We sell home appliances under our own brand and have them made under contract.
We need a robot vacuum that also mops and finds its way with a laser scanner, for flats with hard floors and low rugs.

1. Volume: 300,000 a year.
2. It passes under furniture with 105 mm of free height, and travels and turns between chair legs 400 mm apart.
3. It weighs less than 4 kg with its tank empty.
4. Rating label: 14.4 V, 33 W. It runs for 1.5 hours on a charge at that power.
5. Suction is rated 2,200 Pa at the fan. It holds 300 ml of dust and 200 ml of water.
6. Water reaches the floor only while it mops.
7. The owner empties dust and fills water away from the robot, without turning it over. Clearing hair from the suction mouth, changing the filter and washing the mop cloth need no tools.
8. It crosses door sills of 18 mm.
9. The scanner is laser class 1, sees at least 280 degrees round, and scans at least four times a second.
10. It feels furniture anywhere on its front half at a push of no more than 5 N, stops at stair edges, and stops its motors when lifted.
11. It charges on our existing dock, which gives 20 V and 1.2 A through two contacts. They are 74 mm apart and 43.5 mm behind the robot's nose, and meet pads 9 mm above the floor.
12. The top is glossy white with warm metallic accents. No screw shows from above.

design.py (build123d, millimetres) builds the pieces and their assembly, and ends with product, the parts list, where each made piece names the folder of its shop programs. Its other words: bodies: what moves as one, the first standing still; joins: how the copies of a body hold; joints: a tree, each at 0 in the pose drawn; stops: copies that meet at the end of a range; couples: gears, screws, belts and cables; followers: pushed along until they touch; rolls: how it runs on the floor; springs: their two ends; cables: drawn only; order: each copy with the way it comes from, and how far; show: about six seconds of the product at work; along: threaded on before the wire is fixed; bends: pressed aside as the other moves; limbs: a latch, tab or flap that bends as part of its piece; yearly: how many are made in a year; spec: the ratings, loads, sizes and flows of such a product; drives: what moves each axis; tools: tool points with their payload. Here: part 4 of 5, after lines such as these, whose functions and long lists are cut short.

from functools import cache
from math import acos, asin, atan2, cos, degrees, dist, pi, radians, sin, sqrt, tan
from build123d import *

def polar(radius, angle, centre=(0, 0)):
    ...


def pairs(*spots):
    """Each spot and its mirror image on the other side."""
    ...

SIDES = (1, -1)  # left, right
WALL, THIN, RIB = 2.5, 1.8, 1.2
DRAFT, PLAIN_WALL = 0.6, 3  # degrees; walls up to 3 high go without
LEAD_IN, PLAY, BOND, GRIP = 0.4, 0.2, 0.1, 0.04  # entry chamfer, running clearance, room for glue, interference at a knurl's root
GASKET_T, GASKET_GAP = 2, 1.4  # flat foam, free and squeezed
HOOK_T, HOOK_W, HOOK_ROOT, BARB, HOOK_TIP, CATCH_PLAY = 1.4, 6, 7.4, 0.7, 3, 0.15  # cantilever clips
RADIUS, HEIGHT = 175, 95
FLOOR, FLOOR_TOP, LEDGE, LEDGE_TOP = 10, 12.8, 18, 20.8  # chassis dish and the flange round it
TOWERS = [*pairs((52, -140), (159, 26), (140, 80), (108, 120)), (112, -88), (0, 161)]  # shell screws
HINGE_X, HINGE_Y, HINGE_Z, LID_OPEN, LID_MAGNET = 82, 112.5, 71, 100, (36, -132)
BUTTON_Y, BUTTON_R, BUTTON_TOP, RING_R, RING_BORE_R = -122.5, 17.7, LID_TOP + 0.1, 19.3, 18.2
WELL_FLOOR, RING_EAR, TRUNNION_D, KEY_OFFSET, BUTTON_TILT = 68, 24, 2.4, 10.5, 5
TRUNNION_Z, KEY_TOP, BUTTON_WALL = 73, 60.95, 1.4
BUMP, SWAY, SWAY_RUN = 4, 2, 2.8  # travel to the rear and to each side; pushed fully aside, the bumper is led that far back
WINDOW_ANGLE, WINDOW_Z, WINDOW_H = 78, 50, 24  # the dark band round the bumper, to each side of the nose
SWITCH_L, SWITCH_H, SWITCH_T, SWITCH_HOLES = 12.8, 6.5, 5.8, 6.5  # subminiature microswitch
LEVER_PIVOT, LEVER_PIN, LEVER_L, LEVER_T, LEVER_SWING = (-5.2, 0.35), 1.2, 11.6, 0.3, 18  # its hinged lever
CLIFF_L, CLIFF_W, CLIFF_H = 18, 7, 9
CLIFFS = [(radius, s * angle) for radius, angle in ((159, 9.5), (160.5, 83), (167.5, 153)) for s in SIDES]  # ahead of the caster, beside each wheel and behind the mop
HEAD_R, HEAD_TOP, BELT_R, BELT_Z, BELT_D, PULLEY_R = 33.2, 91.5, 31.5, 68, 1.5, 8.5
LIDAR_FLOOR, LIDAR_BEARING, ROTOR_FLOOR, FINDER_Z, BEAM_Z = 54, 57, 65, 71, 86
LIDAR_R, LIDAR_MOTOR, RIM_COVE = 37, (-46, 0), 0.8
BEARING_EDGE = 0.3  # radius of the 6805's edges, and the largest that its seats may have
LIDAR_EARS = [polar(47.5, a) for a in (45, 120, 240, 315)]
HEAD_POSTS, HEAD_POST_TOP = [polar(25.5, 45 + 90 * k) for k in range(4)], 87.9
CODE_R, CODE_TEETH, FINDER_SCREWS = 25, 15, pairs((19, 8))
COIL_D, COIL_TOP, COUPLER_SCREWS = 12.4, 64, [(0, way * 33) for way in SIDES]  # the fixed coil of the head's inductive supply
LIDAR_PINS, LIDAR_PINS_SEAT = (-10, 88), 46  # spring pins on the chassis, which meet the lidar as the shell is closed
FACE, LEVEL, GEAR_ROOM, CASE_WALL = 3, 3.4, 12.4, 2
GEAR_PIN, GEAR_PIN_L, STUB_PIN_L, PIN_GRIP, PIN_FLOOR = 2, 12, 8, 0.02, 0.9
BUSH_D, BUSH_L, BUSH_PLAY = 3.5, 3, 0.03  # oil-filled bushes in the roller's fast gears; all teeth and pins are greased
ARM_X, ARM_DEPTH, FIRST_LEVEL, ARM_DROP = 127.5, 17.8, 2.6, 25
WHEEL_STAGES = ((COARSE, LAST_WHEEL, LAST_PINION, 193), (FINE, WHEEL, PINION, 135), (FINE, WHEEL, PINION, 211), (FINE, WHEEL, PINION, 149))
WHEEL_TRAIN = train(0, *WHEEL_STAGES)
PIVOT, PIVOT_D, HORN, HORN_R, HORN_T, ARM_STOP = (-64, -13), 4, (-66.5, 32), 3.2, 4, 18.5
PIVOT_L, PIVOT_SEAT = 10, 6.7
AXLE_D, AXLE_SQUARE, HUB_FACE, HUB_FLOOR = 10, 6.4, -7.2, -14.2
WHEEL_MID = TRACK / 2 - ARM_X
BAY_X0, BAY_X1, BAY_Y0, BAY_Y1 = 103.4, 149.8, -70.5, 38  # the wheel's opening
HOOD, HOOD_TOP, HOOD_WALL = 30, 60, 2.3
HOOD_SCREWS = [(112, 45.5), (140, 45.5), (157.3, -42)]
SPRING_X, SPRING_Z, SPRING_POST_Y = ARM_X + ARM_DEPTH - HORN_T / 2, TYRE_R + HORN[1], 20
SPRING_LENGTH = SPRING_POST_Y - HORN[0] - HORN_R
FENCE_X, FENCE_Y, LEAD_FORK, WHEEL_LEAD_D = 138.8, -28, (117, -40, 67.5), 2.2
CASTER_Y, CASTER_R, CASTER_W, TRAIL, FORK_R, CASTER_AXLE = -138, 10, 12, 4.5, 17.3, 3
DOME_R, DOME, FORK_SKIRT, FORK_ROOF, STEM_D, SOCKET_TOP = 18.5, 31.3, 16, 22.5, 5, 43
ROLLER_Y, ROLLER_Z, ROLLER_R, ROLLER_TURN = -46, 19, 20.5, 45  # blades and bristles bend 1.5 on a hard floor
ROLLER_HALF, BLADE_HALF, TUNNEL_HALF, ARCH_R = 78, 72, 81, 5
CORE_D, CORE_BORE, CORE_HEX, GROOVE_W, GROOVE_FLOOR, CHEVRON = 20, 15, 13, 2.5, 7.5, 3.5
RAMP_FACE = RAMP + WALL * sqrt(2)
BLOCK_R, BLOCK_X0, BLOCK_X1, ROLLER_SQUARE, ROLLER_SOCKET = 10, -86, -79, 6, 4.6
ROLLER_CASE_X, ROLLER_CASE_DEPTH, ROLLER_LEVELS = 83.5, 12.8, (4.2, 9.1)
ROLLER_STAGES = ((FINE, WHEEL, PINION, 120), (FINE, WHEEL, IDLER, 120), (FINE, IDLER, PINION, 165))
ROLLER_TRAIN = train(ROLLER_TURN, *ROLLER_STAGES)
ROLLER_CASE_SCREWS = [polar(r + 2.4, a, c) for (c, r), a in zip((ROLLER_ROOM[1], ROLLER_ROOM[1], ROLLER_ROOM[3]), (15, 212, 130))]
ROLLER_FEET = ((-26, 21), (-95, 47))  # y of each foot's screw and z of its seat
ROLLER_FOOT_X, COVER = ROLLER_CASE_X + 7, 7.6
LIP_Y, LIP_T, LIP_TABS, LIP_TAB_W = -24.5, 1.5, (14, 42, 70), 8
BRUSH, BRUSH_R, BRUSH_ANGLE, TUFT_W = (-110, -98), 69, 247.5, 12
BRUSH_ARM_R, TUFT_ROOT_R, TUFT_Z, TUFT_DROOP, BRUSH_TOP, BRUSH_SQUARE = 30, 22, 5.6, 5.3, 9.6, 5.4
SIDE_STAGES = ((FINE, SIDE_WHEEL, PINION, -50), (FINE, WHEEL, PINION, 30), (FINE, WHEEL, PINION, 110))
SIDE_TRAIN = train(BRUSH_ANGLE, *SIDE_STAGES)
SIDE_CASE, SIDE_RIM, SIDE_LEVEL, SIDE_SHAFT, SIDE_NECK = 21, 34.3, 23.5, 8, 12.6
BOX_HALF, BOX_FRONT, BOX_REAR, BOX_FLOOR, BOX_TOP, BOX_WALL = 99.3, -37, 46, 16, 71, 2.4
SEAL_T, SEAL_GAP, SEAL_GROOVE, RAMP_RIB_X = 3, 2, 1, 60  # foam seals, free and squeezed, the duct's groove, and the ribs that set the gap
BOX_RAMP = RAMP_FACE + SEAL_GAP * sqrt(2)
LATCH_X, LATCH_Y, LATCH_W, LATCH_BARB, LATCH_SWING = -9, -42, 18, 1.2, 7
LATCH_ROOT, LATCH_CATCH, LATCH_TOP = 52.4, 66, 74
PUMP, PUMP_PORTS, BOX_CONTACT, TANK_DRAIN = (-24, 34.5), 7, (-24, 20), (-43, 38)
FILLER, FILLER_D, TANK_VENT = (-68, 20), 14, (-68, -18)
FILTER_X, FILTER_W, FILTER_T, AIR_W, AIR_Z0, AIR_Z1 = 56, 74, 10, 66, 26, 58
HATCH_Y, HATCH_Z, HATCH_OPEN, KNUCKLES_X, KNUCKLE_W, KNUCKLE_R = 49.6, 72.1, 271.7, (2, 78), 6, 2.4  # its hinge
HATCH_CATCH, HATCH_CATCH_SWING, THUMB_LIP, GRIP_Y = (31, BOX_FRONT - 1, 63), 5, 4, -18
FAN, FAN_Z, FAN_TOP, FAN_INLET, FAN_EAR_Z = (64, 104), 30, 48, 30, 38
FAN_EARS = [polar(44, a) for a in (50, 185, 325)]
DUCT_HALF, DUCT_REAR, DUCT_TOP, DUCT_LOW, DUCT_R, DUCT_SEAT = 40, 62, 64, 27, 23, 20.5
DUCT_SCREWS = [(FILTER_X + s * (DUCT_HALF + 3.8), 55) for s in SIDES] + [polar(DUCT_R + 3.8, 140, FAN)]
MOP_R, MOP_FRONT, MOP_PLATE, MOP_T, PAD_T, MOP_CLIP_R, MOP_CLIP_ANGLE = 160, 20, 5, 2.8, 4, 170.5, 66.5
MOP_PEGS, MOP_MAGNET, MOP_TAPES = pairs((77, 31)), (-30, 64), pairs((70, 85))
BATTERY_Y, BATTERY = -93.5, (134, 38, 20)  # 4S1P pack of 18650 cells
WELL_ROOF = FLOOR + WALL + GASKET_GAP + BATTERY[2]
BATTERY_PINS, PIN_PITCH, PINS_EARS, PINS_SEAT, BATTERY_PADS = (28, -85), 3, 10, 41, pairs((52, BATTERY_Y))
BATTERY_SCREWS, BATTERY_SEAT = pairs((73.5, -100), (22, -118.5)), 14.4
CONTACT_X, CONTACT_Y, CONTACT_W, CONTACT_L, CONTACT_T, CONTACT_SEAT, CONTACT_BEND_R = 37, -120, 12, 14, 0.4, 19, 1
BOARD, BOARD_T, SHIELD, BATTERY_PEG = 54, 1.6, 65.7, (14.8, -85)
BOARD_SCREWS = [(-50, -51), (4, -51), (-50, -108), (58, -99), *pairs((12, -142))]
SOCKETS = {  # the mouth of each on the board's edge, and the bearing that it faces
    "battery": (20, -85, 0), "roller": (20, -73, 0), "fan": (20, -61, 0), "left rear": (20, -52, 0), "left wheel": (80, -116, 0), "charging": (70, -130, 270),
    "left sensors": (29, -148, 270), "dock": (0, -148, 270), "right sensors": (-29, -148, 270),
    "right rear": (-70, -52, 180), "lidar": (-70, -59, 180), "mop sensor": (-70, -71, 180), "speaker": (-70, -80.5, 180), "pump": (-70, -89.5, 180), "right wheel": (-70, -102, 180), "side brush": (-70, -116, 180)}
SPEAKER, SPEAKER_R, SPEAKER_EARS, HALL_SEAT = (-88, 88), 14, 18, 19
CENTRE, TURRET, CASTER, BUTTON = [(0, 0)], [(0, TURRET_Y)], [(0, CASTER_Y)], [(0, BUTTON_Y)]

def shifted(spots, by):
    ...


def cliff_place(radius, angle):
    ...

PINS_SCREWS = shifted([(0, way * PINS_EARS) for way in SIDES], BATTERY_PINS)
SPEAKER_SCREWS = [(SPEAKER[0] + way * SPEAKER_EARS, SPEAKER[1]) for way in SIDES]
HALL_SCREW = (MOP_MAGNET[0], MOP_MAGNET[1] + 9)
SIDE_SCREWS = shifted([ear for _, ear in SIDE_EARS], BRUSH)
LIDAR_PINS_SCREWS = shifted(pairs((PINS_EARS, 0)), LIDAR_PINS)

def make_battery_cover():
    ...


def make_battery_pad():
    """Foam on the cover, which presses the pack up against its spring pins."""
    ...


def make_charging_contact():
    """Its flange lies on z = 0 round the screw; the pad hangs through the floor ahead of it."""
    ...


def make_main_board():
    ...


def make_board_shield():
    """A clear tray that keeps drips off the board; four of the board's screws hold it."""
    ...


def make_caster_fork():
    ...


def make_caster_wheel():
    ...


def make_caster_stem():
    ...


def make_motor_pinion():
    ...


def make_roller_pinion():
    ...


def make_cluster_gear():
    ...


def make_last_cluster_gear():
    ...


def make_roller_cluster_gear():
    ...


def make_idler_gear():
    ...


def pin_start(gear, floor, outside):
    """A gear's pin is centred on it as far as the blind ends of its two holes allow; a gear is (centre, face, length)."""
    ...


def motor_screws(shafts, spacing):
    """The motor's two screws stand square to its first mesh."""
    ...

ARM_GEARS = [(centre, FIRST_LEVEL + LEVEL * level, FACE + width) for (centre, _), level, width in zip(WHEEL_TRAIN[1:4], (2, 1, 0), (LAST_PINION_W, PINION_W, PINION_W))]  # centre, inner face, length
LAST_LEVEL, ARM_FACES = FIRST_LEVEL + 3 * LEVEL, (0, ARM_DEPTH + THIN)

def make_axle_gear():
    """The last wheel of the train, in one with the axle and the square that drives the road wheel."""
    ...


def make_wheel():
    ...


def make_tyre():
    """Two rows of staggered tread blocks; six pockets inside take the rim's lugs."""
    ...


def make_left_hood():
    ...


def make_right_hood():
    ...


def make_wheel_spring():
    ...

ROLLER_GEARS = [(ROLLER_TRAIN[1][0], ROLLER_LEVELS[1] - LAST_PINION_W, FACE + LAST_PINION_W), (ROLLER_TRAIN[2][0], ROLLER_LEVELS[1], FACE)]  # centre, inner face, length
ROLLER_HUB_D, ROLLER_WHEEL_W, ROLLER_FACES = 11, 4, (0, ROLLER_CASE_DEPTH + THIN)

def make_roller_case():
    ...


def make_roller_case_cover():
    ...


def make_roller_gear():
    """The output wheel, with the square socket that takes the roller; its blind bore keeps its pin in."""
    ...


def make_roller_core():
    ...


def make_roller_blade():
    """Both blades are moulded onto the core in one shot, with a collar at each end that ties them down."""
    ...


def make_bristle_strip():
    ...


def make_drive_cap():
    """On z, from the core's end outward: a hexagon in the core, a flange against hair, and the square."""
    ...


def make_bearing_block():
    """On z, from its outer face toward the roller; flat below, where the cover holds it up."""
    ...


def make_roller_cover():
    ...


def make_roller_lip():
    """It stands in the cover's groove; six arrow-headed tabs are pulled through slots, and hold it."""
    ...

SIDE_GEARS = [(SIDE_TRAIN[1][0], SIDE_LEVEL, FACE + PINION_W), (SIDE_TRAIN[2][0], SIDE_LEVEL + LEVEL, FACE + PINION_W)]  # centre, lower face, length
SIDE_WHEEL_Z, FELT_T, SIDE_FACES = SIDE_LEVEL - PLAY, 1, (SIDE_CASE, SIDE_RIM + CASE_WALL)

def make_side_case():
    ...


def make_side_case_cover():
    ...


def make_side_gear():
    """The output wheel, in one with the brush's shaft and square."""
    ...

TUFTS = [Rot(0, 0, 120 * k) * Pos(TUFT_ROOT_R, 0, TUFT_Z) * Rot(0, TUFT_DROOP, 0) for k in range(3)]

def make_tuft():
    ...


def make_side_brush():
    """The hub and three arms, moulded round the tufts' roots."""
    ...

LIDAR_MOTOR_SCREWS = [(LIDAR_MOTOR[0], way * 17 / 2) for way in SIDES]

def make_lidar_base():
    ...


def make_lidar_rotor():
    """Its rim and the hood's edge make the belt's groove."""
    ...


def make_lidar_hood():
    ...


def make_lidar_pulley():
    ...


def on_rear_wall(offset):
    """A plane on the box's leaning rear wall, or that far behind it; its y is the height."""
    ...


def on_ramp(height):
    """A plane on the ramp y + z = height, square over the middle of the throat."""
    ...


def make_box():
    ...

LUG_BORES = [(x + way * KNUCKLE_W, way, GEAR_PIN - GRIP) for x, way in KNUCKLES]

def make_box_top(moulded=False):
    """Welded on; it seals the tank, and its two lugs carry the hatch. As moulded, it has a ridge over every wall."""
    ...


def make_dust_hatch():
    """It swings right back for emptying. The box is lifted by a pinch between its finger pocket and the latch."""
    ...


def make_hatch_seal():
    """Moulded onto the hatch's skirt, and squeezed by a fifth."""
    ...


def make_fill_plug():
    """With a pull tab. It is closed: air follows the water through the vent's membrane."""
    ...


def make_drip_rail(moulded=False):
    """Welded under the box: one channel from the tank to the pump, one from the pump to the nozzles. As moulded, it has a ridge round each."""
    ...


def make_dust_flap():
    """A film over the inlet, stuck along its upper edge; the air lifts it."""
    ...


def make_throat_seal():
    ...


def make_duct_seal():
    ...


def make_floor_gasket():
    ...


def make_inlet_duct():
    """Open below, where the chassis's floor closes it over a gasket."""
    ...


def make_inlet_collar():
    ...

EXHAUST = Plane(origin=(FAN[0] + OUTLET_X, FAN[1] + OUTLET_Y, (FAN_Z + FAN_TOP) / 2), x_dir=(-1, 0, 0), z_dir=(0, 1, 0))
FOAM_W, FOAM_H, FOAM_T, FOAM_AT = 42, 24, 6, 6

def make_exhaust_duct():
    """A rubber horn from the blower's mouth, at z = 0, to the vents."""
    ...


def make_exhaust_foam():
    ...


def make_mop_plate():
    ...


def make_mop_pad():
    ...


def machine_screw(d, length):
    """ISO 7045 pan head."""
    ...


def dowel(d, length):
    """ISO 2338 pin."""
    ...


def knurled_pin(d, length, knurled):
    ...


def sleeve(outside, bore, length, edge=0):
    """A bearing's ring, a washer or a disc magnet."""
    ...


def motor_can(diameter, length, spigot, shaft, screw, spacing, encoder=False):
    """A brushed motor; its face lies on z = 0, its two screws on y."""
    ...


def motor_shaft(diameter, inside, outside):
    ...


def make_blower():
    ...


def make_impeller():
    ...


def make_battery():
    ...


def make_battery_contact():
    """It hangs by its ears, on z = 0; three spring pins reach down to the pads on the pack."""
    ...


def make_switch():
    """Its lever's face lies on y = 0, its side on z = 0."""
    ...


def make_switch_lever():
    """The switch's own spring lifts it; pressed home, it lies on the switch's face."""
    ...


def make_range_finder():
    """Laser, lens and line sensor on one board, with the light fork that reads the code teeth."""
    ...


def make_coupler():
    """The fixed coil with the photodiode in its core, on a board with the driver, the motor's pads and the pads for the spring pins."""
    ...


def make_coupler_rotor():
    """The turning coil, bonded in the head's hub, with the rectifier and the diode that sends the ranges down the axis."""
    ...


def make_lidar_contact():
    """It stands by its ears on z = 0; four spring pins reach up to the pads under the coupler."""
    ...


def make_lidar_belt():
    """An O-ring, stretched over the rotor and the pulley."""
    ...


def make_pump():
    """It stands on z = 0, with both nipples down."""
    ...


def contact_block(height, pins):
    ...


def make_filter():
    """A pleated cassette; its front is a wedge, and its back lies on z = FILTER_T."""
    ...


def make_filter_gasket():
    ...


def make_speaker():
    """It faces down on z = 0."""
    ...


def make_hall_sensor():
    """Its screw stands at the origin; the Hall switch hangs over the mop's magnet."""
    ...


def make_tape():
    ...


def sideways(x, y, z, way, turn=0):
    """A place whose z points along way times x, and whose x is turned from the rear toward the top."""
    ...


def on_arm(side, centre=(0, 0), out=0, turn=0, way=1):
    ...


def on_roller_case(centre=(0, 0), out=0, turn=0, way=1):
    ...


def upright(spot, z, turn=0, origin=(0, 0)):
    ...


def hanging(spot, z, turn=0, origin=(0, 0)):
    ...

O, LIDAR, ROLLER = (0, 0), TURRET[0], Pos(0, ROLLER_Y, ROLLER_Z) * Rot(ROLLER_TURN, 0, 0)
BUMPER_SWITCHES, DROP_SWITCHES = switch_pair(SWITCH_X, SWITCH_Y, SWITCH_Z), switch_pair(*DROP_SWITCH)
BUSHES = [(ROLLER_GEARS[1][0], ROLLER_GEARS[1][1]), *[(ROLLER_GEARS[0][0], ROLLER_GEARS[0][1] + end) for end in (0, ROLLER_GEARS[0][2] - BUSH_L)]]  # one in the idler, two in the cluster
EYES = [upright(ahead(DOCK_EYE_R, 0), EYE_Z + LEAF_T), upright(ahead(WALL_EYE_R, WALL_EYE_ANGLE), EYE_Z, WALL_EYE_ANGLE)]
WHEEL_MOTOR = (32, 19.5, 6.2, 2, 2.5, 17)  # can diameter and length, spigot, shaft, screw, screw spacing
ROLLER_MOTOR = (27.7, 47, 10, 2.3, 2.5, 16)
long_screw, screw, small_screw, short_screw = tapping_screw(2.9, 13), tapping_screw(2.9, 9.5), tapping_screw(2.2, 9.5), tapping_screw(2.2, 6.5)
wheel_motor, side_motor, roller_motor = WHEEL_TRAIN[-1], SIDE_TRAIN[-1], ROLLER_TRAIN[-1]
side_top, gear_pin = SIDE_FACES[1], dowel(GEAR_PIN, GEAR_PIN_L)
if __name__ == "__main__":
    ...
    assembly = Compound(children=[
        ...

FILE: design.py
        *[on_arm(side, PIVOT, x - way * (0.5 + PIVOT_SEAT) - ARM_X, way=way) * knurled_pin(PIVOT_D, PIVOT_L, 5) for side in SIDES for x, way in ((BAY_X0, -1), (BAY_X1, 1))],  # Pivot pin
        *[on_arm(side, wheel_motor[0], 0, WHEEL_STAGES[-1][3]) * motor_can(*WHEEL_MOTOR, True) for side in SIDES],  # Wheel motor
        *[on_arm(side, wheel_motor[0]) * motor_shaft(2, 17, 6.2) for side in SIDES],  # Wheel motor rotor
        *[on_arm(side, spot, CASE_WALL) * machine_screw(2.5, 5) for side in SIDES for spot in motor_screws(WHEEL_TRAIN, 17)],  # Wheel motor screw
        *[on_arm(side, wheel_motor[0], CASE_WALL + PLAY, wheel_motor[1]) * make_motor_pinion() for side in SIDES],  # Motor pinion
        *[on_arm(side, gear[0], pin_start(gear, *ARM_FACES)) * gear_pin for side in SIDES for gear in ARM_GEARS],  # Wheel gear pin
        *[on_arm(side, ARM_GEARS[k][0], ARM_GEARS[k][1], WHEEL_TRAIN[k + 1][1]) * make_cluster_gear() for side in SIDES for k in (2, 1)],  # Cluster gear
        *[on_arm(side, ARM_GEARS[0][0], ARM_GEARS[0][1], WHEEL_TRAIN[1][1]) * make_last_cluster_gear() for side in SIDES],  # Last cluster gear
        *[on_arm(side) * make_axle_gear() for side in SIDES],  # Axle gear
        *[on_arm(side) * make_wheel() for side in SIDES],  # Wheel
        *[on_arm(side, O, WHEEL_MID) * make_tyre() for side in SIDES],  # Tyre
        *[on_arm(side, O, HUB_FLOOR - WALL, way=-1) * screw for side in SIDES],  # Wheel screw
        Pos() * make_left_hood(),  # Left hood-1
        Pos() * make_right_hood(),  # Right hood-1
        *[upright(spot, HOOD + 2.5) * screw for spot in pairs(*HOOD_SCREWS)],  # Hood screw
        *[Pos(side * SPRING_X, SPRING_POST_Y, SPRING_Z) * Rot(90, 0, 0) * make_wheel_spring() for side in SIDES],  # Wheel spring
        *[place * make_switch() for place in DROP_SWITCHES],  # Drop switch
        *[place * make_switch_lever() for place in DROP_SWITCHES],  # Drop switch lever
        upright(CASTER[0], 0) * make_caster_fork(),  # Caster fork-1
        upright(CASTER[0], 0) * make_caster_stem(),  # Caster stem-1
        sideways(0, CASTER_Y + TRAIL, CASTER_R, 1) * make_caster_wheel(),  # Caster wheel-1
        sideways(9, CASTER_Y + TRAIL, CASTER_R, -1) * knurled_pin(CASTER_AXLE, 18, 2.8),  # Caster axle-1
        ROLLER * make_roller_core(),  # Roller core-1
        ROLLER * make_roller_blade(),  # Roller blade-1
        *[ROLLER * Rot(turn, 0, 0) * make_bristle_strip() for turn in (90, 270)],  # Bristle strip
        sideways(ROLLER_HALF, ROLLER_Y, ROLLER_Z, 1, ROLLER_TURN) * make_drive_cap(),  # Drive cap-1
        sideways(-ROLLER_HALF, ROLLER_Y, ROLLER_Z, 1) * sleeve(CORE_BORE, 9.6, 5),  # Roller bearing outer ring-1
        sideways(-ROLLER_HALF, ROLLER_Y, ROLLER_Z, 1) * sleeve(8.9, 6, 5),  # Roller bearing inner ring-1
        sideways(BLOCK_X0, ROLLER_Y, ROLLER_Z, 1) * make_bearing_block(),  # Bearing block-1
        Pos() * make_roller_cover(),  # Roller cover-1
        Pos(0, LIP_Y + LIP_T / 2, 0) * Rot(90, 0, 0) * make_roller_lip(),  # Roller lip-1
        on_roller_case() * make_roller_case(),  # Roller case-1
        on_roller_case() * make_roller_case_cover(),  # Roller case cover-1
        *[on_roller_case(spot, ROLLER_CASE_DEPTH + THIN) * small_screw for spot in ROLLER_CASE_SCREWS],  # Roller case screw
        *[upright((ROLLER_FOOT_X, y), z + 3) * screw for y, z in ROLLER_FEET],  # Roller foot screw
        on_roller_case(roller_motor[0], 0, ROLLER_STAGES[-1][3]) * motor_can(*ROLLER_MOTOR),  # Roller motor-1
        on_roller_case(roller_motor[0]) * motor_shaft(2.3, 35, 12.4),  # Roller motor rotor-1
        *[on_roller_case(spot, CASE_WALL) * machine_screw(2.5, 5) for spot in motor_screws(ROLLER_TRAIN, 16)],  # Roller motor screw
        on_roller_case(roller_motor[0], ROLLER_LEVELS[1] - 0.7, roller_motor[1]) * make_roller_pinion(),  # Roller pinion-1
        on_roller_case(ROLLER_TRAIN[2][0], ROLLER_LEVELS[1], ROLLER_TRAIN[2][1]) * make_idler_gear(),  # Idler gear-1
        on_roller_case(ROLLER_TRAIN[1][0], ROLLER_LEVELS[1] + FACE, ROLLER_TRAIN[1][1], -1) * make_roller_cluster_gear(),  # Roller cluster gear-1
        *[on_roller_case(*bush) * sleeve(BUSH_D, GEAR_PIN + BUSH_PLAY, BUSH_L) for bush in BUSHES],  # Gear bush
        on_roller_case(O, 0, ROLLER_TURN) * make_roller_gear(),  # Roller gear-1
        *[on_roller_case(gear[0], pin_start(gear, *ROLLER_FACES)) * gear_pin for gear in ROLLER_GEARS],  # Gear pin
        on_roller_case(O, ROLLER_FACES[1] - PIN_FLOOR - STUB_PIN_L) * dowel(GEAR_PIN, STUB_PIN_L),  # Roller gear pin-1
        upright(BRUSH, 0) * make_side_case(),  # Side case-1
        upright(BRUSH, 0) * make_side_case_cover(),  # Side case cover-1
        *[upright(spot, side_top) * long_screw for spot in SIDE_SCREWS],  # Side case screw
        hanging(side_motor[0], side_top, SIDE_STAGES[-1][3], BRUSH) * motor_can(*WHEEL_MOTOR),  # Side motor-1
        hanging(side_motor[0], side_top, 0, BRUSH) * motor_shaft(2, 17, 6.2),  # Side motor rotor-1
        *[hanging(spot, SIDE_RIM, 0, BRUSH) * machine_screw(2.5, 5) for spot in motor_screws(SIDE_TRAIN, 17)],  # Side motor screw
        hanging(side_motor[0], SIDE_RIM - PLAY, side_motor[1], BRUSH) * make_motor_pinion(),  # Motor pinion-3
        *[upright(gear[0], pin_start(gear, *SIDE_FACES), 0, BRUSH) * gear_pin for gear in SIDE_GEARS],  # Gear pin
        *[hanging(SIDE_GEARS[k][0], SIDE_GEARS[k][1] + SIDE_GEARS[k][2], SIDE_TRAIN[k + 1][1], BRUSH) * make_cluster_gear() for k in (1, 0)],  # Cluster gear
        upright(BRUSH, 0, BRUSH_ANGLE) * make_side_gear(),  # Side gear-1
        upright(BRUSH, BRUSH_TOP) * sleeve(12, SIDE_SHAFT - 0.2, FELT_T),  # Felt seal-1
        upright(BRUSH, 0, BRUSH_ANGLE) * make_side_brush(),  # Side brush-1
        *[upright(BRUSH, 0, BRUSH_ANGLE) * place * make_tuft() for place in TUFTS],  # Tuft
        hanging(BRUSH, BRUSH_TOP - PLAIN_WALL - 1.6) * small_screw,  # Brush screw-1
        upright(LIDAR, 0) * make_lidar_base(),  # Lidar base-1
        *[hanging(ear, LIDAR_FLOOR, 0, LIDAR) * screw for ear in LIDAR_EARS],  # Lidar screw
        upright(LIDAR, LIDAR_BEARING) * sleeve(37, 29.6, 7, BEARING_EDGE),  # Lidar bearing outer ring-1
        upright(LIDAR, LIDAR_BEARING) * sleeve(28.8, 25, 7, BEARING_EDGE),  # Lidar bearing inner ring-1
        upright(LIDAR, 0) * make_lidar_rotor(),  # Lidar rotor-1
        upright(LIDAR, 0) * make_range_finder(),  # Range finder-1
        *[upright(spot, FINDER_Z + RIB, 0, LIDAR) * short_screw for spot in FINDER_SCREWS],  # Finder screw
        upright(LIDAR, 0) * make_lidar_hood(),  # Lidar hood-1
        *[upright(spot, HEAD_POST_TOP + 1.5, 0, LIDAR) * short_screw for spot in HEAD_POSTS],  # Head screw
        upright(LIDAR, 0) * make_coupler(),  # Lidar coupler-1
        upright(LIDAR, 0) * make_coupler_rotor(),  # Lidar coupler rotor-1
        *[hanging(spot, LIDAR_FLOOR - RIB, 0, LIDAR) * short_screw for spot in COUPLER_SCREWS],  # Coupler screw
        upright(LIDAR_PINS, LIDAR_PINS_SEAT) * make_lidar_contact(),  # Lidar contact-1
        *[upright(spot, LIDAR_PINS_SEAT + RIB) * screw for spot in LIDAR_PINS_SCREWS],  # Lidar contact screw
        upright(LIDAR_MOTOR, LIDAR_FLOOR, 0, LIDAR) * motor_can(*WHEEL_MOTOR),  # Lidar motor-1
        upright(LIDAR_MOTOR, LIDAR_FLOOR, 0, LIDAR) * motor_shaft(2, 17, 14),  # Lidar motor rotor-1
        *[upright(spot, LIDAR_FLOOR + CASE_WALL, 0, LIDAR) * machine_screw(2.5, 5) for spot in LIDAR_MOTOR_SCREWS],  # Lidar motor screw
        upright(LIDAR_MOTOR, 0, 0, LIDAR) * make_lidar_pulley(),  # Lidar pulley-1
        upright(LIDAR, BELT_Z) * make_lidar_belt(),  # Lidar belt-1
        Pos() * make_box(),  # Box-1
        Pos() * make_box_top(),  # Box top-1
        Pos() * make_dust_hatch(),  # Dust hatch-1
        Pos() * make_hatch_seal(),  # Hatch seal-1
        *[sideways(x + way * KNUCKLE_W / 2, HATCH_Y, HATCH_Z, -way) * knurled_pin(GEAR_PIN, 2 * KNUCKLE_W, 5) for x, way, _ in LUG_BORES],  # Hatch pin
        upright(FILLER, 0) * make_fill_plug(),  # Fill plug-1
        upright(TANK_VENT, BOX_TOP + THIN) * sleeve(10, 0, 0.3),  # Tank vent-1
        Pos() * make_drip_rail(),  # Drip rail-1
        on_ramp(BOX_RAMP + BOX_WALL * sqrt(2)).location * make_dust_flap(),  # Dust flap-1
        on_rear_wall(-BOX_WALL - GASKET_GAP - FILTER_T).location * Pos(-FILTER_X, 0, 0) * make_filter(),  # Filter-1
        on_rear_wall(-BOX_WALL - GASKET_GAP).location * make_filter_gasket(),  # Filter gasket-1
        upright(PUMP, BOX_FLOOR + BOX_WALL) * make_pump(),  # Pump-1
        upright(BOX_CONTACT, BOX_FLOOR) * contact_block(4, 0),  # Box contact-1
        upright(BOX_CONTACT, FLOOR_TOP) * contact_block(2.6, BOX_FLOOR - FLOOR_TOP - 2.6),  # Bay contact-1
        on_ramp(RAMP_FACE).location * make_throat_seal(),  # Throat seal-1
        Pos(0, 0, FLOOR_TOP) * make_floor_gasket(),  # Floor gasket-1
        Pos() * make_inlet_duct(),  # Inlet duct-1
        on_rear_wall(SEAL_GAP - SEAL_T).location * make_duct_seal(),  # Duct seal-1
        *[upright(spot, DUCT_SEAT + 2) * screw for spot in DUCT_SCREWS],  # Duct screw
        upright(FAN, 0) * make_inlet_collar(),  # Inlet collar-1
        upright(FAN, 0) * make_blower(),  # Blower-1
        upright(FAN, 0) * make_impeller(),  # Impeller-1
        *[upright(ear, FAN_EAR_Z + 2.5, 0, FAN) * screw for ear in FAN_EARS],  # Blower screw
        EXHAUST.location * make_exhaust_duct(),  # Exhaust duct-1
        EXHAUST.location * Pos(0, 0, FOAM_AT) * make_exhaust_foam(),  # Exhaust foam-1
        Pos() * make_mop_plate(),  # Mop plate-1
        Pos() * make_mop_pad(),  # Mop pad-1
        *[upright(spot, (MOP_PLATE + PAD_T) / 2) * make_tape() for spot in MOP_TAPES],  # Hook tape
        *[upright(spot, PAD_T) * make_tape() for spot in MOP_TAPES],  # Loop tape
        upright(MOP_MAGNET, MOP_PLATE + MOP_T) * sleeve(6, 0, 2),  # Mop magnet-1
        upright(HALL_SCREW, HALL_SEAT) * make_hall_sensor(),  # Mop sensor-1
        upright(SPEAKER, FLOOR_TOP + PLAIN_WALL) * make_speaker(),  # Speaker-1
        *[upright(spot, HALL_SEAT + RIB) * short_screw for spot in (*SPEAKER_SCREWS, HALL_SCREW)],  # Floor screw
        Pos(0, BATTERY_Y, WELL_ROOF - BATTERY[2]) * make_battery(),  # Battery-1
        upright(BATTERY_PINS, PINS_SEAT) * make_battery_contact(),  # Battery contact-1
        *[upright(spot, PINS_SEAT + RIB) * short_screw for spot in PINS_SCREWS],  # Battery contact screw
        Pos() * make_battery_cover(),  # Battery cover-1
        *[upright(spot, FLOOR + WALL) * make_battery_pad() for spot in BATTERY_PADS],  # Battery pad
        *[hanging(spot, BATTERY_SEAT - 2) * short_screw for spot in BATTERY_SCREWS],  # Battery screw
        *[upright(spot, CONTACT_SEAT) * make_charging_contact() for spot in pairs((CONTACT_X, CONTACT_Y))],  # Charging contact
        *[upright(spot, CONTACT_SEAT + CONTACT_T) * short_screw for spot in pairs((CONTACT_X, CONTACT_Y))],  # Contact screw
        Pos(0, 0, BOARD) * make_main_board(),  # Main board-1
        Pos() * make_board_shield(),  # Board shield-1
        *[upright(spot, BOARD + BOARD_T + RIB * (k < 4)) * screw for k, spot in enumerate(BOARD_SCREWS)],  # Board screw
    ])


# ---- The product

WHITE, GREY, BLACK, CLEAR_PLASTIC, NATURAL = "#ececee plastic", "#b4b7bb plastic", "black plastic", "clear", "#f1ecdc plastic"
ACETAL = "acetal (POM)"
MADE = {
    "Chassis": ("PC-ABS", WHITE), "Upper shell": ("PC-ABS", WHITE), "Lid": ("PC", WHITE), "Rear panel": ("PC", WHITE), "Hinge arm": ("PC", WHITE),
    "Lid trim": ("PC", "#bfb0a8 plastic"), "Panel trim": ("PC", "#bfb0a8 plastic"), "Turret guard": ("PC-ABS", WHITE), "Turret cap": ("aluminium 5052-H32", "#cdb5aa anodised aluminium"),
    "Button": ("PC", WHITE), "Button ring": ("ABS", "chrome"), "Button pad": ("silicone", "#d8d8d8 rubber"),
    "Bumper": ("PC-ABS", WHITE), "Bumper strip": ("PC-ABS", WHITE), "Sensor window": ("PC", BLACK), "Leaf spring": ("stainless spring steel 301", "stainless steel"),
    "Left arm": ("PA6-GF30", GREY), "Right arm": ("PA6-GF30", GREY), "Left arm cover": ("PA6-GF30", GREY), "Right arm cover": ("PA6-GF30", GREY), "Left hood": ("PC-ABS", WHITE), "Right hood": ("PC-ABS", WHITE),
    "Motor pinion": (ACETAL, NATURAL), "Cluster gear": (ACETAL, NATURAL), "Last cluster gear": (ACETAL, NATURAL), "Axle gear": (ACETAL, NATURAL),
    "Wheel": ("PC-ABS", GREY), "Tyre": ("rubber NR", "black rubber"), "Wheel spring": ("spring steel", "spring steel"),
    "Caster fork": (ACETAL, WHITE), "Caster stem": ("cold-heading steel C10C", "zinc steel"), "Caster wheel": ("PA6", BLACK),
    "Roller core": ("ABS", "#e2571e plastic"), "Roller blade": ("TPE", "#e2571e rubber"), "Drive cap": ("ABS", "#e2571e plastic"), "Bearing block": ("ABS", "#e2571e plastic"),
    "Roller cover": ("PC-ABS", WHITE), "Roller lip": ("silicone", "#55585c rubber"), "Roller case": ("PA6-GF30", BLACK), "Roller case cover": ("PA6-GF30", BLACK),
    "Roller pinion": (ACETAL, NATURAL), "Idler gear": (ACETAL, NATURAL), "Roller cluster gear": (ACETAL, NATURAL), "Roller gear": (ACETAL, NATURAL),
    "Side case": ("PA6-GF30", WHITE), "Side case cover": ("PA6-GF30", WHITE), "Side gear": (ACETAL, NATURAL), "Side brush": ("TPU", WHITE),
    "Lidar base": ("PC-ABS", BLACK), "Lidar rotor": ("PC-ABS", BLACK), "Lidar hood": ("PC-ABS", BLACK), "Lidar pulley": (ACETAL, NATURAL),
    "Box": ("PC", CLEAR_PLASTIC), "Box top": ("PC", CLEAR_PLASTIC), "Dust hatch": ("PP", GREY), "Hatch seal": ("TPE", "#6b7480 rubber"), "Fill plug": ("silicone", "#3f86c6 rubber"), "Drip rail": ("PC", CLEAR_PLASTIC), "Dust flap": ("PET", GREY),
    "Throat seal": ("foam", "black foam"), "Inlet duct": ("PC-ABS", WHITE), "Duct seal": ("foam", "black foam"), "Floor gasket": ("foam", "black foam"), "Inlet collar": ("silicone", "#6b7480 rubber"),
    "Exhaust duct": ("rubber EPDM", "black rubber"), "Exhaust foam": ("foam", "black foam"), "Mop plate": ("PC-ABS", GREY), "Mop pad": ("fabric", "#9fb2c2 fabric"),
    "Battery cover": ("PC-ABS", WHITE), "Battery pad": ("foam", "black foam"), "Charging contact": ("phosphor bronze", "nickel"), "Main board": ("FR4", "green"), "Board shield": ("PP", CLEAR_PLASTIC),
}
STANDARD = {
    "TAPPING 2.9x13": ("Shell screw", "Side case screw"),
    "TAPPING 2.9x9.5": ("Wheel screw", "Hood screw", "Roller foot screw", "Lidar screw", "Lidar contact screw", "Duct screw", "Blower screw", "Board screw"),
    "TAPPING 2.2x13": ("Switch screw",),
    "TAPPING 2.2x9.5": ("Guard screw", "Arm screw", "Roller case screw", "Brush screw"),
    "TAPPING 2.2x6.5": ("Panel screw", "Ring screw", "Strip screw", "Eye screw", "Finder screw", "Head screw", "Coupler screw", "Floor screw", "Battery screw", "Contact screw", "Battery contact screw"),
    "ISO7045 M2.5x5": ("Wheel motor screw", "Roller motor screw", "Side motor screw", "Lidar motor screw"),  # with a locking patch
    "ISO2338 2x12": ("Wheel gear pin", "Gear pin"), "ISO2338 2x8": ("Roller gear pin",), "MAGNET 6x2": ("Lid magnet", "Mop magnet"),
    "BEARING 696": ("Roller bearing outer ring", "Roller bearing inner ring"), "BEARING 6805": ("Lidar bearing outer ring", "Lidar bearing inner ring"),
}


def unit(bought, *parts):
    """The pieces of one bought unit, each as (name, material, finish, grams)."""
    return {name: {"bought": bought, "material": material, "finish": finish, "grams": grams} for name, material, finish, grams in parts}


def motor(name, bought, sizes, grams):
    pieces = unit(bought, (name, "steel", "zinc steel", grams - 0.5), (f"{name} rotor", "steel", "steel", 0.5))
    pieces[name]["threads"] = [{"male": False, "d": sizes[4], "pitch": 0.45, "from": [0, way * sizes[5] / 2, 0], "to": [0, way * sizes[5] / 2, -3.5]} for way in SIDES]
    return pieces


PIECES = {
    **{name: {"folder": name.lower().replace(" ", "_"), "material": material, "finish": finish} for name, (material, finish) in MADE.items()},
    **{name: {"bought": size} for size, names in STANDARD.items() for name in names},
    **motor("Wheel motor", "DC motor 520, 14.4 V 2 W, 5200 rpm, 2.5 mN m rated, 12 mN m stall, knurled shaft, with Hall encoder", WHEEL_MOTOR, 62),
    **motor("Side motor", "DC motor 500, 14.4 V 1.5 W, 5600 rpm, 2 mN m rated, 9 mN m stall, knurled shaft", WHEEL_MOTOR, 48),
    **motor("Roller motor", "DC motor 395, 14.4 V 9 W, 12000 rpm, 7 mN m rated, 40 mN m stall, knurled shaft", ROLLER_MOTOR, 100),
    **motor("Lidar motor", "DC motor 500, 5 V 0.6 W, 2500 rpm, 1.2 mN m rated, 6.9 mN m stall, knurled shaft", WHEEL_MOTOR, 45),
    **unit("brushless blower motor unit 14.4 V 22 W, 2200 Pa, 15000 rpm, with driver, PWM input and tachometer", ("Blower", "PBT-GF30", BLACK, 105), ("Impeller", "PBT-GF30", BLACK, 35)),
    **unit("lever microswitch 5 V 0.1 A", ("Bumper switch", "PBT", BLACK, 0.6), ("Bumper switch lever", "stainless spring steel 301", "stainless steel", 0.1)),
    **unit("sealed lever microswitch 5 V 0.1 A", ("Drop switch", "PBT", BLACK, 0.6), ("Drop switch lever", "stainless spring steel 301", "stainless steel", 0.1)),
    **unit("wireless power transmitter module 5 V 1 W, with coil and infrared data receiver", ("Lidar coupler", "FR4", "green", 9)),
    **unit("wireless power receiver coil 5 V 1 W, with rectifier and infrared data diode", ("Lidar coupler rotor", "PBT", BLACK, 4)),
    **unit("spring pin connector, 4 poles, 1 A", ("Lidar contact", "PBT", BLACK, 1.2)),
    **unit("hook-and-loop tape 25 x 70", ("Hook tape", "PA6", WHITE, 0.6), ("Loop tape", "fabric", "white fabric", 0.6)),
    **unit("laser triangulation range finder, class 1, 5 V 0.5 W, with light fork", ("Range finder", "PC", BLACK, 28)),
    **unit("infrared dock receiver 3.3 V", ("Dock receiver", "PC", BLACK, 2)),
    **unit("infrared wall distance sensor 3.3 V", ("Wall sensor", "PC", BLACK, 2)),
    **unit("snap-in infrared cliff sensor 3.3 V", ("Cliff sensor", "PC", BLACK, 2.5)),
    **unit("Hall switch module 3.3 V", ("Mop sensor", "FR4", "green", 1)),
    **unit("speaker 28 mm, 8 ohm 1 W", ("Speaker", "steel", BLACK, 8)),
    **unit("lithium-ion battery of four 18650 cells in series, 14.4 V 3500 mAh, with protection board, thermistor and contact pads", ("Battery", "PVC", "#e4561c plastic", 210)),
    **unit("spring pin connector, 3 poles, 5 A", ("Battery contact", "PBT", BLACK, 1.5)),
    **unit("micro diaphragm water pump 5 V 0.6 W, with check valves", ("Pump", "ABS", GREY, 14)),
    **unit("contact pad connector, 2 poles, 1 A", ("Box contact", "PBT", BLACK, 0.6)),
    **unit("spring pin connector, 2 poles, 1 A", ("Bay contact", "PBT", BLACK, 0.6)),
    **unit("HEPA filter cassette 74 x 52 x 10, with sponge prefilter and gasket", ("Filter", "paper", "white", 12), ("Filter gasket", "foam", "black foam", 0.1)),
    **unit("knurled pin 4 x 10", ("Pivot pin", "stainless steel 303", "stainless steel", 1)),
    **unit("knurled pin 2 x 12", ("Hatch pin", "stainless steel 303", "stainless steel", 0.3)),
    **unit("oil-filled sintered bush 2 x 3.5 x 3", ("Gear bush", "sintered bronze", "bronze", 0.13)),
    **unit("self-adhesive vent patch 10 mm, waterproof membrane on polyester", ("Tank vent", "PET", "white", 0.05)),
    **unit("knurled pin 3 x 18", ("Caster axle", "stainless steel 303", "stainless steel", 1)),
    **unit("nylon strip brush, 144 long, 13 high, 0.15 mm filament", ("Bristle strip", "PA6", BLACK, 4)),
    **unit("nylon bristle tuft, 0.15 mm filament", ("Tuft", "PA6", "#a9a9a9 plastic", 0.4)),
    **unit("felt washer 8 x 12 x 1", ("Felt seal", "felt", "grey felt", 0.1)),
    **unit("O-ring drive belt 65 x 1.5", ("Lidar belt", "rubber NBR", "black rubber", 0.5)),
}
for springy in ("Leaf spring", "Tuft", "Bristle strip", "Dust flap"):
    PIECES[springy]["flexible"] = True


def copies(name, *numbers):
    return [f"{name}-{n}" for n in numbers]


def first(name, count):
    return copies(name, *range(1, count + 1))


def put(names, way=(0, 0, 1), travel=60, **more):
    return {"put": [names] if isinstance(names, str) else names, "from": list(way), "travel": travel, **more}


def group(name, start, *steps):
    return {"group": name, "steps": [{"put": [start] if isinstance(start, str) else start}, *steps]}


def hinge(name, on, at, axis, **more):
    return {"name": name, "type": "hinge", "on": on, "moves": name, "at": list(at), "axis": list(axis), **more}


X, Y, UP, BELOW, LEFT, RIGHT = (1, 0, 0), (0, 1, 0), (0, 0, 1), (0, 0, -1), (1, 0, 0), (-1, 0, 0)
BODIES = {
    "frame": ["Chassis-1"],
    "lid": ["Lid-1", "Lid trim-1", *first("Hinge arm", 2), "Lid magnet-2"],
    "button": ["Button-1"],
    "bumper": ["Bumper-1", "Bumper strip-1", *first("Strip screw", 6), "Sensor window-1"],
    "box": ["Box-1", "Box top-1", *first("Hatch pin", 2), "Fill plug-1", "Tank vent-1", "Drip rail-1", "Dust flap-1", "Filter-1", "Filter gasket-1", "Pump-1", "Box contact-1"],
    "hatch": ["Dust hatch-1", "Hatch seal-1"],
    "caster swivel": ["Caster fork-1", "Caster axle-1"],
    "caster wheel": ["Caster wheel-1"],
    "roller": ["Roller core-1", "Roller blade-1", *first("Bristle strip", 2), "Drive cap-1", "Roller bearing outer ring-1", "Roller gear-1"],
    "side brush": ["Side gear-1", "Side brush-1", *first("Tuft", 3), "Brush screw-1"],
    "lidar": ["Lidar rotor-1", "Lidar bearing inner ring-1", "Range finder-1", *first("Finder screw", 2), "Lidar hood-1", *first("Head screw", 4), "Lidar coupler rotor-1"],
    "lidar motor": ["Lidar motor rotor-1", "Lidar pulley-1"],
    "fan": ["Impeller-1"],
}
BOX_LIFT, BOX_FREE = 150, {"lid": LID_OPEN, "box latch": LATCH_SWING}
JOINTS = [
    hinge("lid", "frame", (0, HINGE_Y, HINGE_Z), RIGHT, range=[0, LID_OPEN], holds_by="hand"),  # two magnets hold it shut, and its weight holds it open
    hinge("button", "frame", (0, BUTTON_Y, TRUNNION_Z), X, range=[-BUTTON_TILT, BUTTON_TILT], holds_by=["Button pad-1", "Button-1"]),
    {"name": "bumper", "type": "slide", "on": "frame", "moves": "bumper", "at": [0, -RADIUS, WINDOW_Z], "axis": Y, "range": [0, BUMP]},  # a knock on one side also yaws it by a degree and pushes it aside
    {"name": "box", "type": "slide", "on": "frame", "moves": "box", "at": [0, 0, BOX_TOP], "axis": UP, "range": [0, BOX_LIFT], "after": BOX_FREE, "comes_out": True, "holds_by": "hand"},  # latched at 0, and in the hand once lifted
    hinge("hatch", "box", (HATCH_CATCH[0], HATCH_Y, HATCH_Z), RIGHT, range=[0, HATCH_OPEN], after={**BOX_FREE, "box": BOX_LIFT, "hatch catch": HATCH_CATCH_SWING}, holds_by="hand"),
    hinge("caster swivel", "frame", (0, CASTER_Y, DOME), UP),
    hinge("caster wheel", "caster swivel", (0, CASTER_Y + TRAIL, CASTER_R), X),
    hinge("roller", "frame", (0, ROLLER_Y, ROLLER_Z), X),
    hinge("side brush", "frame", (*BRUSH, SIDE_CASE), UP),
    hinge("lidar", "frame", (*LIDAR, LIDAR_BEARING), UP),
    hinge("lidar motor", "frame", (*shifted([LIDAR_MOTOR], LIDAR)[0], LIDAR_FLOOR), UP),
    hinge("fan", "frame", (*FAN, FAN_TOP), BELOW),
]

LIMBS = [{"name": "box latch", "of": "Box-1", "box": [[LATCH_X - LATCH_W, LATCH_Y - 2, LATCH_ROOT + 1], [LATCH_X + LATCH_W, LATCH_Y + 2.5, LATCH_TOP + 1]],
          "at": [LATCH_X, LATCH_Y + HOOK_T / 2, LATCH_ROOT + 1], "axis": RIGHT, "range": [0, LATCH_SWING]},
         {"name": "hatch catch", "of": "Dust hatch-1", "box": [[HATCH_CATCH[0] - HOOK_W, HATCH_CATCH[1] - 5, HATCH_CATCH[2] - 4], [HATCH_CATCH[0] + HOOK_W, HATCH_CATCH[1] + 1, BOX_TOP + 1]],
          "at": [HATCH_CATCH[0], HATCH_CATCH[1] - HOOK_T / 2, BOX_TOP + 1], "axis": RIGHT, "range": [0, HATCH_CATCH_SWING]}]
COUPLES = [{"follows": "lidar motor", "drive": "lidar", "between": ["Lidar pulley-1", "Lidar rotor-1"], "belt": "Lidar belt-1"}]


def gearing(output, gear, on, axis, stages, shafts):
    """Bodies, hinges and meshes from the output back to the motor; a shaft is (name, copies, place). Returns the ratio."""
    ratio = 1
    for (_, driven, driving, _), (name, members, place) in zip(stages, shafts):
        BODIES[name] = members
        JOINTS.append(hinge(name, on, place.position, axis))
        COUPLES.append({"follows": name, "drive": output, "ratio": -driven / driving, "between": [members[0], gear]})
        output, gear, ratio = name, members[0], ratio * driven / driving
    return ratio


def drive(joint, by, ratio, efficiency, rated, stall, rpm):
    """The motor's torques in mN m and its speed, carried through its gearing."""
    return {"joint": joint, "by": by, "rated": round(rated * ratio * efficiency / 1000, 4), "peak": round(stall * ratio * efficiency / 1000, 4), "speed": round(6 * rpm / ratio), "brake": False}


ROLLER_RATIO = gearing("roller", "Roller gear-1", "frame", X, ROLLER_STAGES, [
    (name, members, on_roller_case(centre, ROLLER_LEVELS[1])) for (centre, _), (name, members) in zip(ROLLER_TRAIN[1:], (
        ("roller cluster", ["Roller cluster gear-1", *copies("Gear bush", 2, 3)]), ("roller idler", ["Idler gear-1", "Gear bush-1"]), ("roller motor", ["Roller pinion-1", "Roller motor rotor-1"])))])
SIDE_RATIO = gearing("side brush", "Side gear-1", "frame", UP, SIDE_STAGES, [
    (name, members, upright(centre, SIDE_LEVEL + LEVEL, 0, BRUSH)) for (centre, _), (name, members) in zip(SIDE_TRAIN[1:], (
        ("side gear 2", ["Cluster gear-6"]), ("side gear 1", ["Cluster gear-5"]), ("side motor", ["Motor pinion-3", "Side motor rotor-1"])))])
DRIVES = [
    drive("roller", ["Roller motor-1", "Roller motor rotor-1"], ROLLER_RATIO, 0.8, 7, 40, 12000),
    drive("side brush", ["Side motor-1", "Side motor rotor-1"], SIDE_RATIO, 0.8, 2, 4, 5600),  # its bridge limits the current to 0.22 A
    drive("lidar", ["Lidar motor-1", "Lidar motor rotor-1"], (BELT_R + BELT_D / 2) / (PULLEY_R + BELT_D / 2), 0.9, 1.2, 6.9, 1050),  # the board pulses the motor down to five scans a second
    drive("fan", ["Blower-1", "Impeller-1"], 1, 1, 10, 15, 15000),
]
JOINS = [
    ["Lid trim-1", "Lid-1", "glue"], ["Panel trim-1", "Rear panel-1", "glue"], ["Turret cap-1", "Turret guard-1", "glue"], ["Rear panel-1", "Upper shell-1", "snap"],
    ["Button pad-1", "Upper shell-1", "press"], ["Sensor window-1", "Bumper-1", "glue"], ["Lid magnet-1", "Upper shell-1", "glue"], ["Lid magnet-2", "Lid-1", "glue"], ["Mop magnet-1", "Mop plate-1", "glue"], ["Mop plate-1", "Chassis-1", "snap"],
    *[[name, "Chassis-1", "snap"] for name in first("Cliff sensor", 6)], ["Caster stem-1", "Chassis-1", "snap"], ["Caster axle-1", "Caster fork-1", "press"],
    ["Roller blade-1", "Roller core-1", "overmould"], *[[name, "Roller core-1", "glue"] for name in (*first("Bristle strip", 2), "Drive cap-1", "Roller bearing outer ring-1")],
    ["Roller bearing inner ring-1", "Bearing block-1", "glue"], ["Roller cover-1", "Chassis-1", "snap"], ["Roller lip-1", "Roller cover-1", "snap"],
    ["Gear bush-1", "Idler gear-1", "press"], *[[name, "Roller cluster gear-1", "press"] for name in copies("Gear bush", 2, 3)],
    ["Roller pinion-1", "Roller motor rotor-1", "press"], ["Roller gear pin-1", "Roller case cover-1", "press"], ["Motor pinion-3", "Side motor rotor-1", "press"],
    *[[name, "Roller case-1", "press"] for name in copies("Gear pin", 1, 2)], *[[name, "Side case-1", "press"] for name in copies("Gear pin", 3, 4)],
    ["Felt seal-1", "Side case-1", "glue"], *[["Side brush-1", name, "overmould"] for name in first("Tuft", 3)],
    ["Lidar bearing outer ring-1", "Lidar base-1", "glue"], ["Lidar bearing inner ring-1", "Lidar rotor-1", "glue"], ["Lidar coupler rotor-1", "Lidar rotor-1", "glue"], ["Lidar pulley-1", "Lidar motor rotor-1", "press"],
    ["Box top-1", "Box-1", "weld"], ["Drip rail-1", "Box-1", "weld"],  # ultrasonic, as are the hinge arms
    ["Hatch seal-1", "Dust hatch-1", "overmould"], *[[name, "Box top-1", "press"] for name in (*first("Hatch pin", 2), "Fill plug-1")], ["Tank vent-1", "Box top-1", "glue"], ["Dust flap-1", "Box-1", "glue"],
    ["Pump-1", "Box-1", "glue"], ["Box contact-1", "Box-1", "glue"], ["Bay contact-1", "Chassis-1", "glue"], ["Throat seal-1", "Chassis-1", "glue"], ["Duct seal-1", "Inlet duct-1", "glue"],
    ["Floor gasket-1", "Chassis-1", "glue"], *[[name, "Battery cover-1", "glue"] for name in first("Battery pad", 2)],
    ["Inlet collar-1", "Inlet duct-1", "press"], ["Exhaust duct-1", "Blower-1", "press"], ["Exhaust foam-1", "Exhaust duct-1", "press"],
]
STOPS = [
    {"joint": "lid", "at": 0, "between": ["Lid-1", "Upper shell-1"]}, {"joint": "lid", "at": LID_OPEN, "between": ["Hinge arm-1", "Upper shell-1"]},
    *[{"joint": "button", "at": way * BUTTON_TILT, "between": ["Button-1", "Upper shell-1"]} for way in SIDES],
    *[{"joint": "bumper", "at": end, "between": ["Bumper strip-1", "Chassis-1"]} for end in (0, BUMP)], {"joint": "box", "at": 0, "between": ["Box-1", "Chassis-1"]},
    {"joint": "hatch", "at": 0, "between": ["Dust hatch-1", "Box top-1"]}, {"joint": "hatch", "at": HATCH_OPEN, "between": ["Dust hatch-1", "Box-1"]},
]
FOLLOWERS, SPRINGS, WHEEL_STEPS = [], [], []
BENDS = [["Leaf spring-1", "Bumper-1"], ["Button pad-1", "Button-1"], *[[tuft, strip] for tuft in first("Tuft", 3) for strip in ("Roller blade-1", *first("Bristle strip", 2))]]

for n, (side, hand) in enumerate(zip(SIDES, ("Left", "Right")), 1):
    arm, wheel, out, inboard = f"{hand.lower()} arm", f"{hand.lower()} wheel", (side, 0, 0), (-side, 0, 0)
    case, cover, hood = f"{hand} arm-1", f"{hand} arm cover-1", f"{hand} hood-1"
    two, three = (2 * n - 1, 2 * n), range(3 * n - 2, 3 * n + 1)
    pins, clusters = copies("Wheel gear pin", *three), copies("Cluster gear", *two)
    BODIES[arm] = [case, cover, *copies("Pivot pin", *two), f"Wheel motor-{n}", *copies("Arm screw", *three), *copies("Wheel motor screw", *two), *pins]
    BODIES[wheel] = [f"Axle gear-{n}", f"Wheel-{n}", f"Tyre-{n}", f"Wheel screw-{n}"]
    JOINTS += [hinge(arm, "frame", on_arm(side, PIVOT).position, RIGHT, range=[0, ARM_DROP], lifted=True), hinge(wheel, arm, on_arm(side, O, WHEEL_MID).position, X)]
    wheel_ratio = gearing(wheel, f"Axle gear-{n}", arm, X, WHEEL_STAGES, [
        (f"{hand.lower()} {name}", members, on_arm(side, centre, ARM_DEPTH / 2)) for (centre, _), (name, members) in zip(WHEEL_TRAIN[1:], (
            ("gear 3", [f"Last cluster gear-{n}"]), ("gear 2", clusters[1:]), ("gear 1", clusters[:1]), ("motor", [f"Motor pinion-{n}", f"Wheel motor rotor-{n}"])))])
    DRIVES.append(drive(wheel, [f"Wheel motor-{n}", f"Wheel motor rotor-{n}"], wheel_ratio, 0.75, 2.5, 12, 5200))
    STOPS += [{"joint": arm, "at": end, "between": [case, hood]} for end in (0, ARM_DROP)]
    SPRINGS.append({"copy": f"Wheel spring-{n}", "from": ["frame", [side * SPRING_X, SPRING_POST_Y, SPRING_Z]], "to": [arm, [side * SPRING_X, SPRING_POST_Y - SPRING_LENGTH, SPRING_Z]]})
    for kind, place, cam in (("Bumper", BUMPER_SWITCHES[n - 1], "Bumper-1"), ("Drop", DROP_SWITCHES[n - 1], case)):
        name, lever = f"{hand} {kind} switch".lower(), f"{kind} switch lever-{n}"
        BODIES[name] = [lever]
        JOINTS.append(hinge(name, "frame", (place * Pos(*LEVER_PIVOT, SWITCH_T / 2)).position, (0, 0, side), range=[0, LEVER_SWING]))
        FOLLOWERS.append({"joint": name, "between": [lever, cam], "toward": -1})
    JOINS += [
        [f"Hinge arm-{n}", "Lid-1", "weld"], [f"Hook tape-{n}", "Mop plate-1", "glue"], [f"Loop tape-{n}", "Mop pad-1", "sew"],
        [f"Motor pinion-{n}", f"Wheel motor rotor-{n}", "press"], [f"Tyre-{n}", f"Wheel-{n}", "press"], *[[pin, case, "press"] for pin in (*pins, *copies("Pivot pin", *two))]]
    WHEEL_STEPS += [
        group(wheel, f"Wheel-{n}", put(f"Tyre-{n}", inboard)),
        group(arm, case, put([f"Wheel motor-{n}", f"Wheel motor rotor-{n}"], inboard), put(copies("Wheel motor screw", *two), out), put(f"Motor pinion-{n}", out), put(pins, out),
              *[put(gear, out) for gear in (*clusters, f"Last cluster gear-{n}", f"Axle gear-{n}")], put(cover, out), put(copies("Arm screw", *three), out),
              put(f"Pivot pin-{two[0]}", inboard), put(f"Pivot pin-{two[1]}", out), put(f"@{wheel}", inboard), put(f"Wheel screw-{n}", inboard)),
        put(f"@{arm}", UP, 90), put(hood), put(copies("Hood screw", n, n + 2, n + 4)), put(f"Wheel spring-{n}"), put([f"Drop switch-{n}", f"Drop switch lever-{n}"])]

ORDER = [
    {"put": ["Chassis-1"]},
    put(first("Charging contact", 2)), put(first("Contact screw", 2)), put(first("Cliff sensor", 6)), put(["Bay contact-1", "Mop sensor-1", "Speaker-1"]), put(first("Floor screw", 3)),
    put(["Battery contact-1", "Lidar contact-1"]), put([*first("Battery contact screw", 2), *first("Lidar contact screw", 2)]),
    *[put([f"Bumper switch-{n}", f"Bumper switch lever-{n}"]) for n in (1, 2)], put(first("Switch screw", 4)),
    *WHEEL_STEPS,
    group("roller cover plate", "Roller case cover-1", put("Roller gear pin-1", RIGHT)),
    group("idler", "Idler gear-1", put("Gear bush-1", LEFT)), group("roller cluster", "Roller cluster gear-1", put("Gear bush-2", RIGHT), put("Gear bush-3", LEFT)),
    group("roller drive", "Roller case-1", put(["Roller motor-1", "Roller motor rotor-1"], RIGHT), put(first("Roller motor screw", 2), LEFT), put("Roller pinion-1", LEFT), put(copies("Gear pin", 1, 2), LEFT),
          *[put(name, LEFT) for name in ("Roller gear-1", "@roller cluster", "@idler", "@roller cover plate", first("Roller case screw", 3))]),
    put("@roller drive", UP, 80), put(first("Roller foot screw", 2)),
    group("side motor", "Side case cover-1", put(["Side motor-1", "Side motor rotor-1"]), put(first("Side motor screw", 2), BELOW), put("Motor pinion-3", BELOW)),
    group("side drive", "Side case-1", put(copies("Gear pin", 3, 4)), put("Felt seal-1", BELOW), *[put(name) for name in ("Side gear-1", "Cluster gear-6", "Cluster gear-5", "@side motor")]),
    put("@side drive"), put(first("Side case screw", 3)),
    put("Throat seal-1", (0, 1, 1), 20), put("Floor gasket-1"),
    group("duct", "Inlet duct-1", put("Duct seal-1", (0, -1, 0), 20), put("Inlet collar-1")), put("@duct"), put(first("Duct screw", 3)),
    group("blower", ["Blower-1", "Impeller-1"], put("Exhaust duct-1", Y), put("Exhaust foam-1", Y)), put("@blower"), put(first("Blower screw", 3)),
    put("Leaf spring-1"), put(["Dock receiver-1", "Wall sensor-1"]), put(first("Eye screw", 4)),
    put("Main board-1"), put("Board shield-1"), put(first("Board screw", 6)),
    group("lidar head", "Lidar rotor-1", put("Lidar coupler rotor-1", BELOW)),
    group("lidar", "Lidar base-1", put(["Lidar bearing outer ring-1", "Lidar bearing inner ring-1"]), put("Lidar coupler-1", BELOW), put(first("Coupler screw", 2), BELOW), put(["Lidar motor-1", "Lidar motor rotor-1"], BELOW),
          *[put(name) for name in (first("Lidar motor screw", 2), "Lidar pulley-1", "@lidar head")], {"put": ["Lidar belt-1"], "in_place": "wound"},  # the ring is stretched over both
          *[put(name) for name in ("Range finder-1", first("Finder screw", 2), "Lidar hood-1", first("Head screw", 4))]),
    group("hatch", "Dust hatch-1", put("Hatch seal-1", BELOW)),
    group("box", "Box-1", put("Drip rail-1", BELOW), put(["Pump-1", "Box contact-1", "Dust flap-1"]), *[put(name) for name in ("Box top-1", ["Filter-1", "Filter gasket-1"], "@hatch", ["Fill plug-1", "Tank vent-1"])],
          put("Hatch pin-1", RIGHT), put("Hatch pin-2", LEFT)),
    put("@box", UP, 80),  # on the line it goes in last, through the open lid
    group("lid", "Lid-1", put([*first("Hinge arm", 2), "Lid magnet-2"], BELOW), put("Lid trim-1")),
    group("top", "Upper shell-1", put("Turret guard-1"), put(first("Guard screw", 3), BELOW), put("Turret cap-1"), put("@lidar", BELOW), put(first("Lidar screw", 4), BELOW),
          *[put(name) for name in ("Button pad-1", "Button-1", "Button ring-1", first("Ring screw", 2), "Lid magnet-1", "@lid", "Rear panel-1", "Panel trim-1")], put(first("Panel screw", 2), BELOW)),
    put("@top", UP, 80), put(first("Shell screw", len(TOWERS)), BELOW, 70),
    # The bumper slides on from the front and pushes the leaf spring back; its strip then locks it on
    group("bumper", "Bumper-1", put("Sensor window-1", (0, -1, 0), 150)), put("@bumper", (0, -1, 0), 190),
    put("Bumper strip-1", BELOW), put(first("Strip screw", 6), BELOW),
    group("battery cover", "Battery cover-1", put(first("Battery pad", 2))), put("Battery-1", BELOW), put("@battery cover", BELOW), put(first("Battery screw", 4), BELOW),
    group("caster", "Caster fork-1", put("Caster stem-1", BELOW), put("Caster wheel-1", BELOW), put("Caster axle-1", LEFT)), put("@caster", BELOW),
    group("roller", "Roller core-1", put("Roller blade-1", LEFT), *[put(f"Bristle strip-{n}", (0, *polar(way, ROLLER_TURN))) for n, way in ((1, -1), (2, 1))], put("Drive cap-1", LEFT),
          put(["Roller bearing outer ring-1", "Roller bearing inner ring-1"], RIGHT), put("Bearing block-1", RIGHT)),
    {"put": ["@roller"], "path": [[-5.5, 0, 0], [0, 0, -60]]},
    group("roller cover", "Roller cover-1", put("Roller lip-1", BELOW)), put("@roller cover", BELOW),
    group("side brush", first("Tuft", 3), put("Side brush-1", RIGHT)), put("@side brush", BELOW), put("Brush screw-1", BELOW),
    group("pad", "Mop pad-1", put(first("Loop tape", 2))),
    group("mop", "Mop plate-1", put("Mop magnet-1"), put(first("Hook tape", 2), BELOW), put("@pad", BELOW)), put("@mop", BELOW),
]

# ---- Cables

def mouth(socket, aside=0):
    """The place where a lead leaves one of the main board's sockets."""
    x, y, bearing = SOCKETS[socket]
    return (*polar(aside, bearing + 90, (x, y)), BOARD + BOARD_T + 2)


def lead(d, colour, *corners, body="frame", then=None):
    """A cable in straight runs, with a round bend at each corner. then: a last point on another body."""
    points = [Vector(corner) for corner in corners]
    ways = [(b - a).normalized() for a, b in zip(points, points[1:])]
    through = [(points[0], ways[0])]
    for corner, into, out_of in zip(points[1:], ways, ways[1:]):
        setback = CABLE_BEND * d * tan(radians(into.get_angle(out_of)) / 2)
        through += [(corner - into * setback, into), (corner + out_of * setback, out_of)]
    through.append((points[-1], ways[-1]))
    return {"d": d, "finish": f"{colour} plastic", "through": [[body, [*point], [*way]] for point, way in through] + ([then] if then else [])}


CABLE_BEND = 3.7  # radius, in diameters
BATTERY_TABS = [(BATTERY_PINS[0], BATTERY_PINS[1] + k * PIN_PITCH, PINS_SEAT + RIB) for k in (1, -1, 0)]
FAN_TABS = [(FAN[0] - x, FAN[1] - 12, FAN_TOP + 4) for x in (4, 6, 8)]
ROLLER_TABS = [(on_roller_case(ROLLER_TRAIN[-1][0], 0, ROLLER_STAGES[-1][3]) * Pos(0, way * ROLLER_MOTOR[0] / 4, -ROLLER_MOTOR[1] - 3)).position for way in SIDES]
SIDE_TABS = [(hanging(SIDE_TRAIN[-1][0], SIDE_RIM + CASE_WALL, SIDE_STAGES[-1][3], BRUSH) * Pos(0, way * WHEEL_MOTOR[0] / 4, -WHEEL_MOTOR[1] - 2.5)).position for way in SIDES]
SCAN_TABS = [(upright(LIDAR_MOTOR, LIDAR_FLOOR, 0, LIDAR) * Pos(1.2, -way * WHEEL_MOTOR[0] / 4, -WHEEL_MOTOR[1] - 1.5)).position for way in SIDES]
ENCODERS = [[*on_arm(side, shifted([(0, 11)], WHEEL_TRAIN[-1][0])[0], -WHEEL_MOTOR[1] - 1.5).position] for side in SIDES]
FORK_EXITS = [(side * (LEAD_FORK[0] - 2), *LEAD_FORK[1:]) for side in SIDES]
DROP_TABS = [(place * Pos(x, SWITCH_H + 3, SWITCH_T / 2)).position for place in DROP_SWITCHES for x in (-5, 0)]
BUMPER_TABS = [(place * Pos(x, SWITCH_H + 3, SWITCH_T / 2)).position for place in BUMPER_SWITCHES for x in (0, -5)]
BAY_TABS = [(BOX_CONTACT[0] - 6, BOX_CONTACT[1] - way * 0.6, FLOOR_TOP + 0.8) for way in SIDES]
SPEAKER_TABS = [(SPEAKER[0] - way * 3, SPEAKER[1], FLOOR_TOP + PLAIN_WALL + 8) for way in SIDES]
CLIFF_TOPS = [(cliff_place(*cliff) * Pos(0, 0, CLIFF_H)).position for cliff in CLIFFS]
EYE_TOPS = [(place * Pos(0, y, 9.5)).position for place, y in zip(EYES, (-2, 0))]
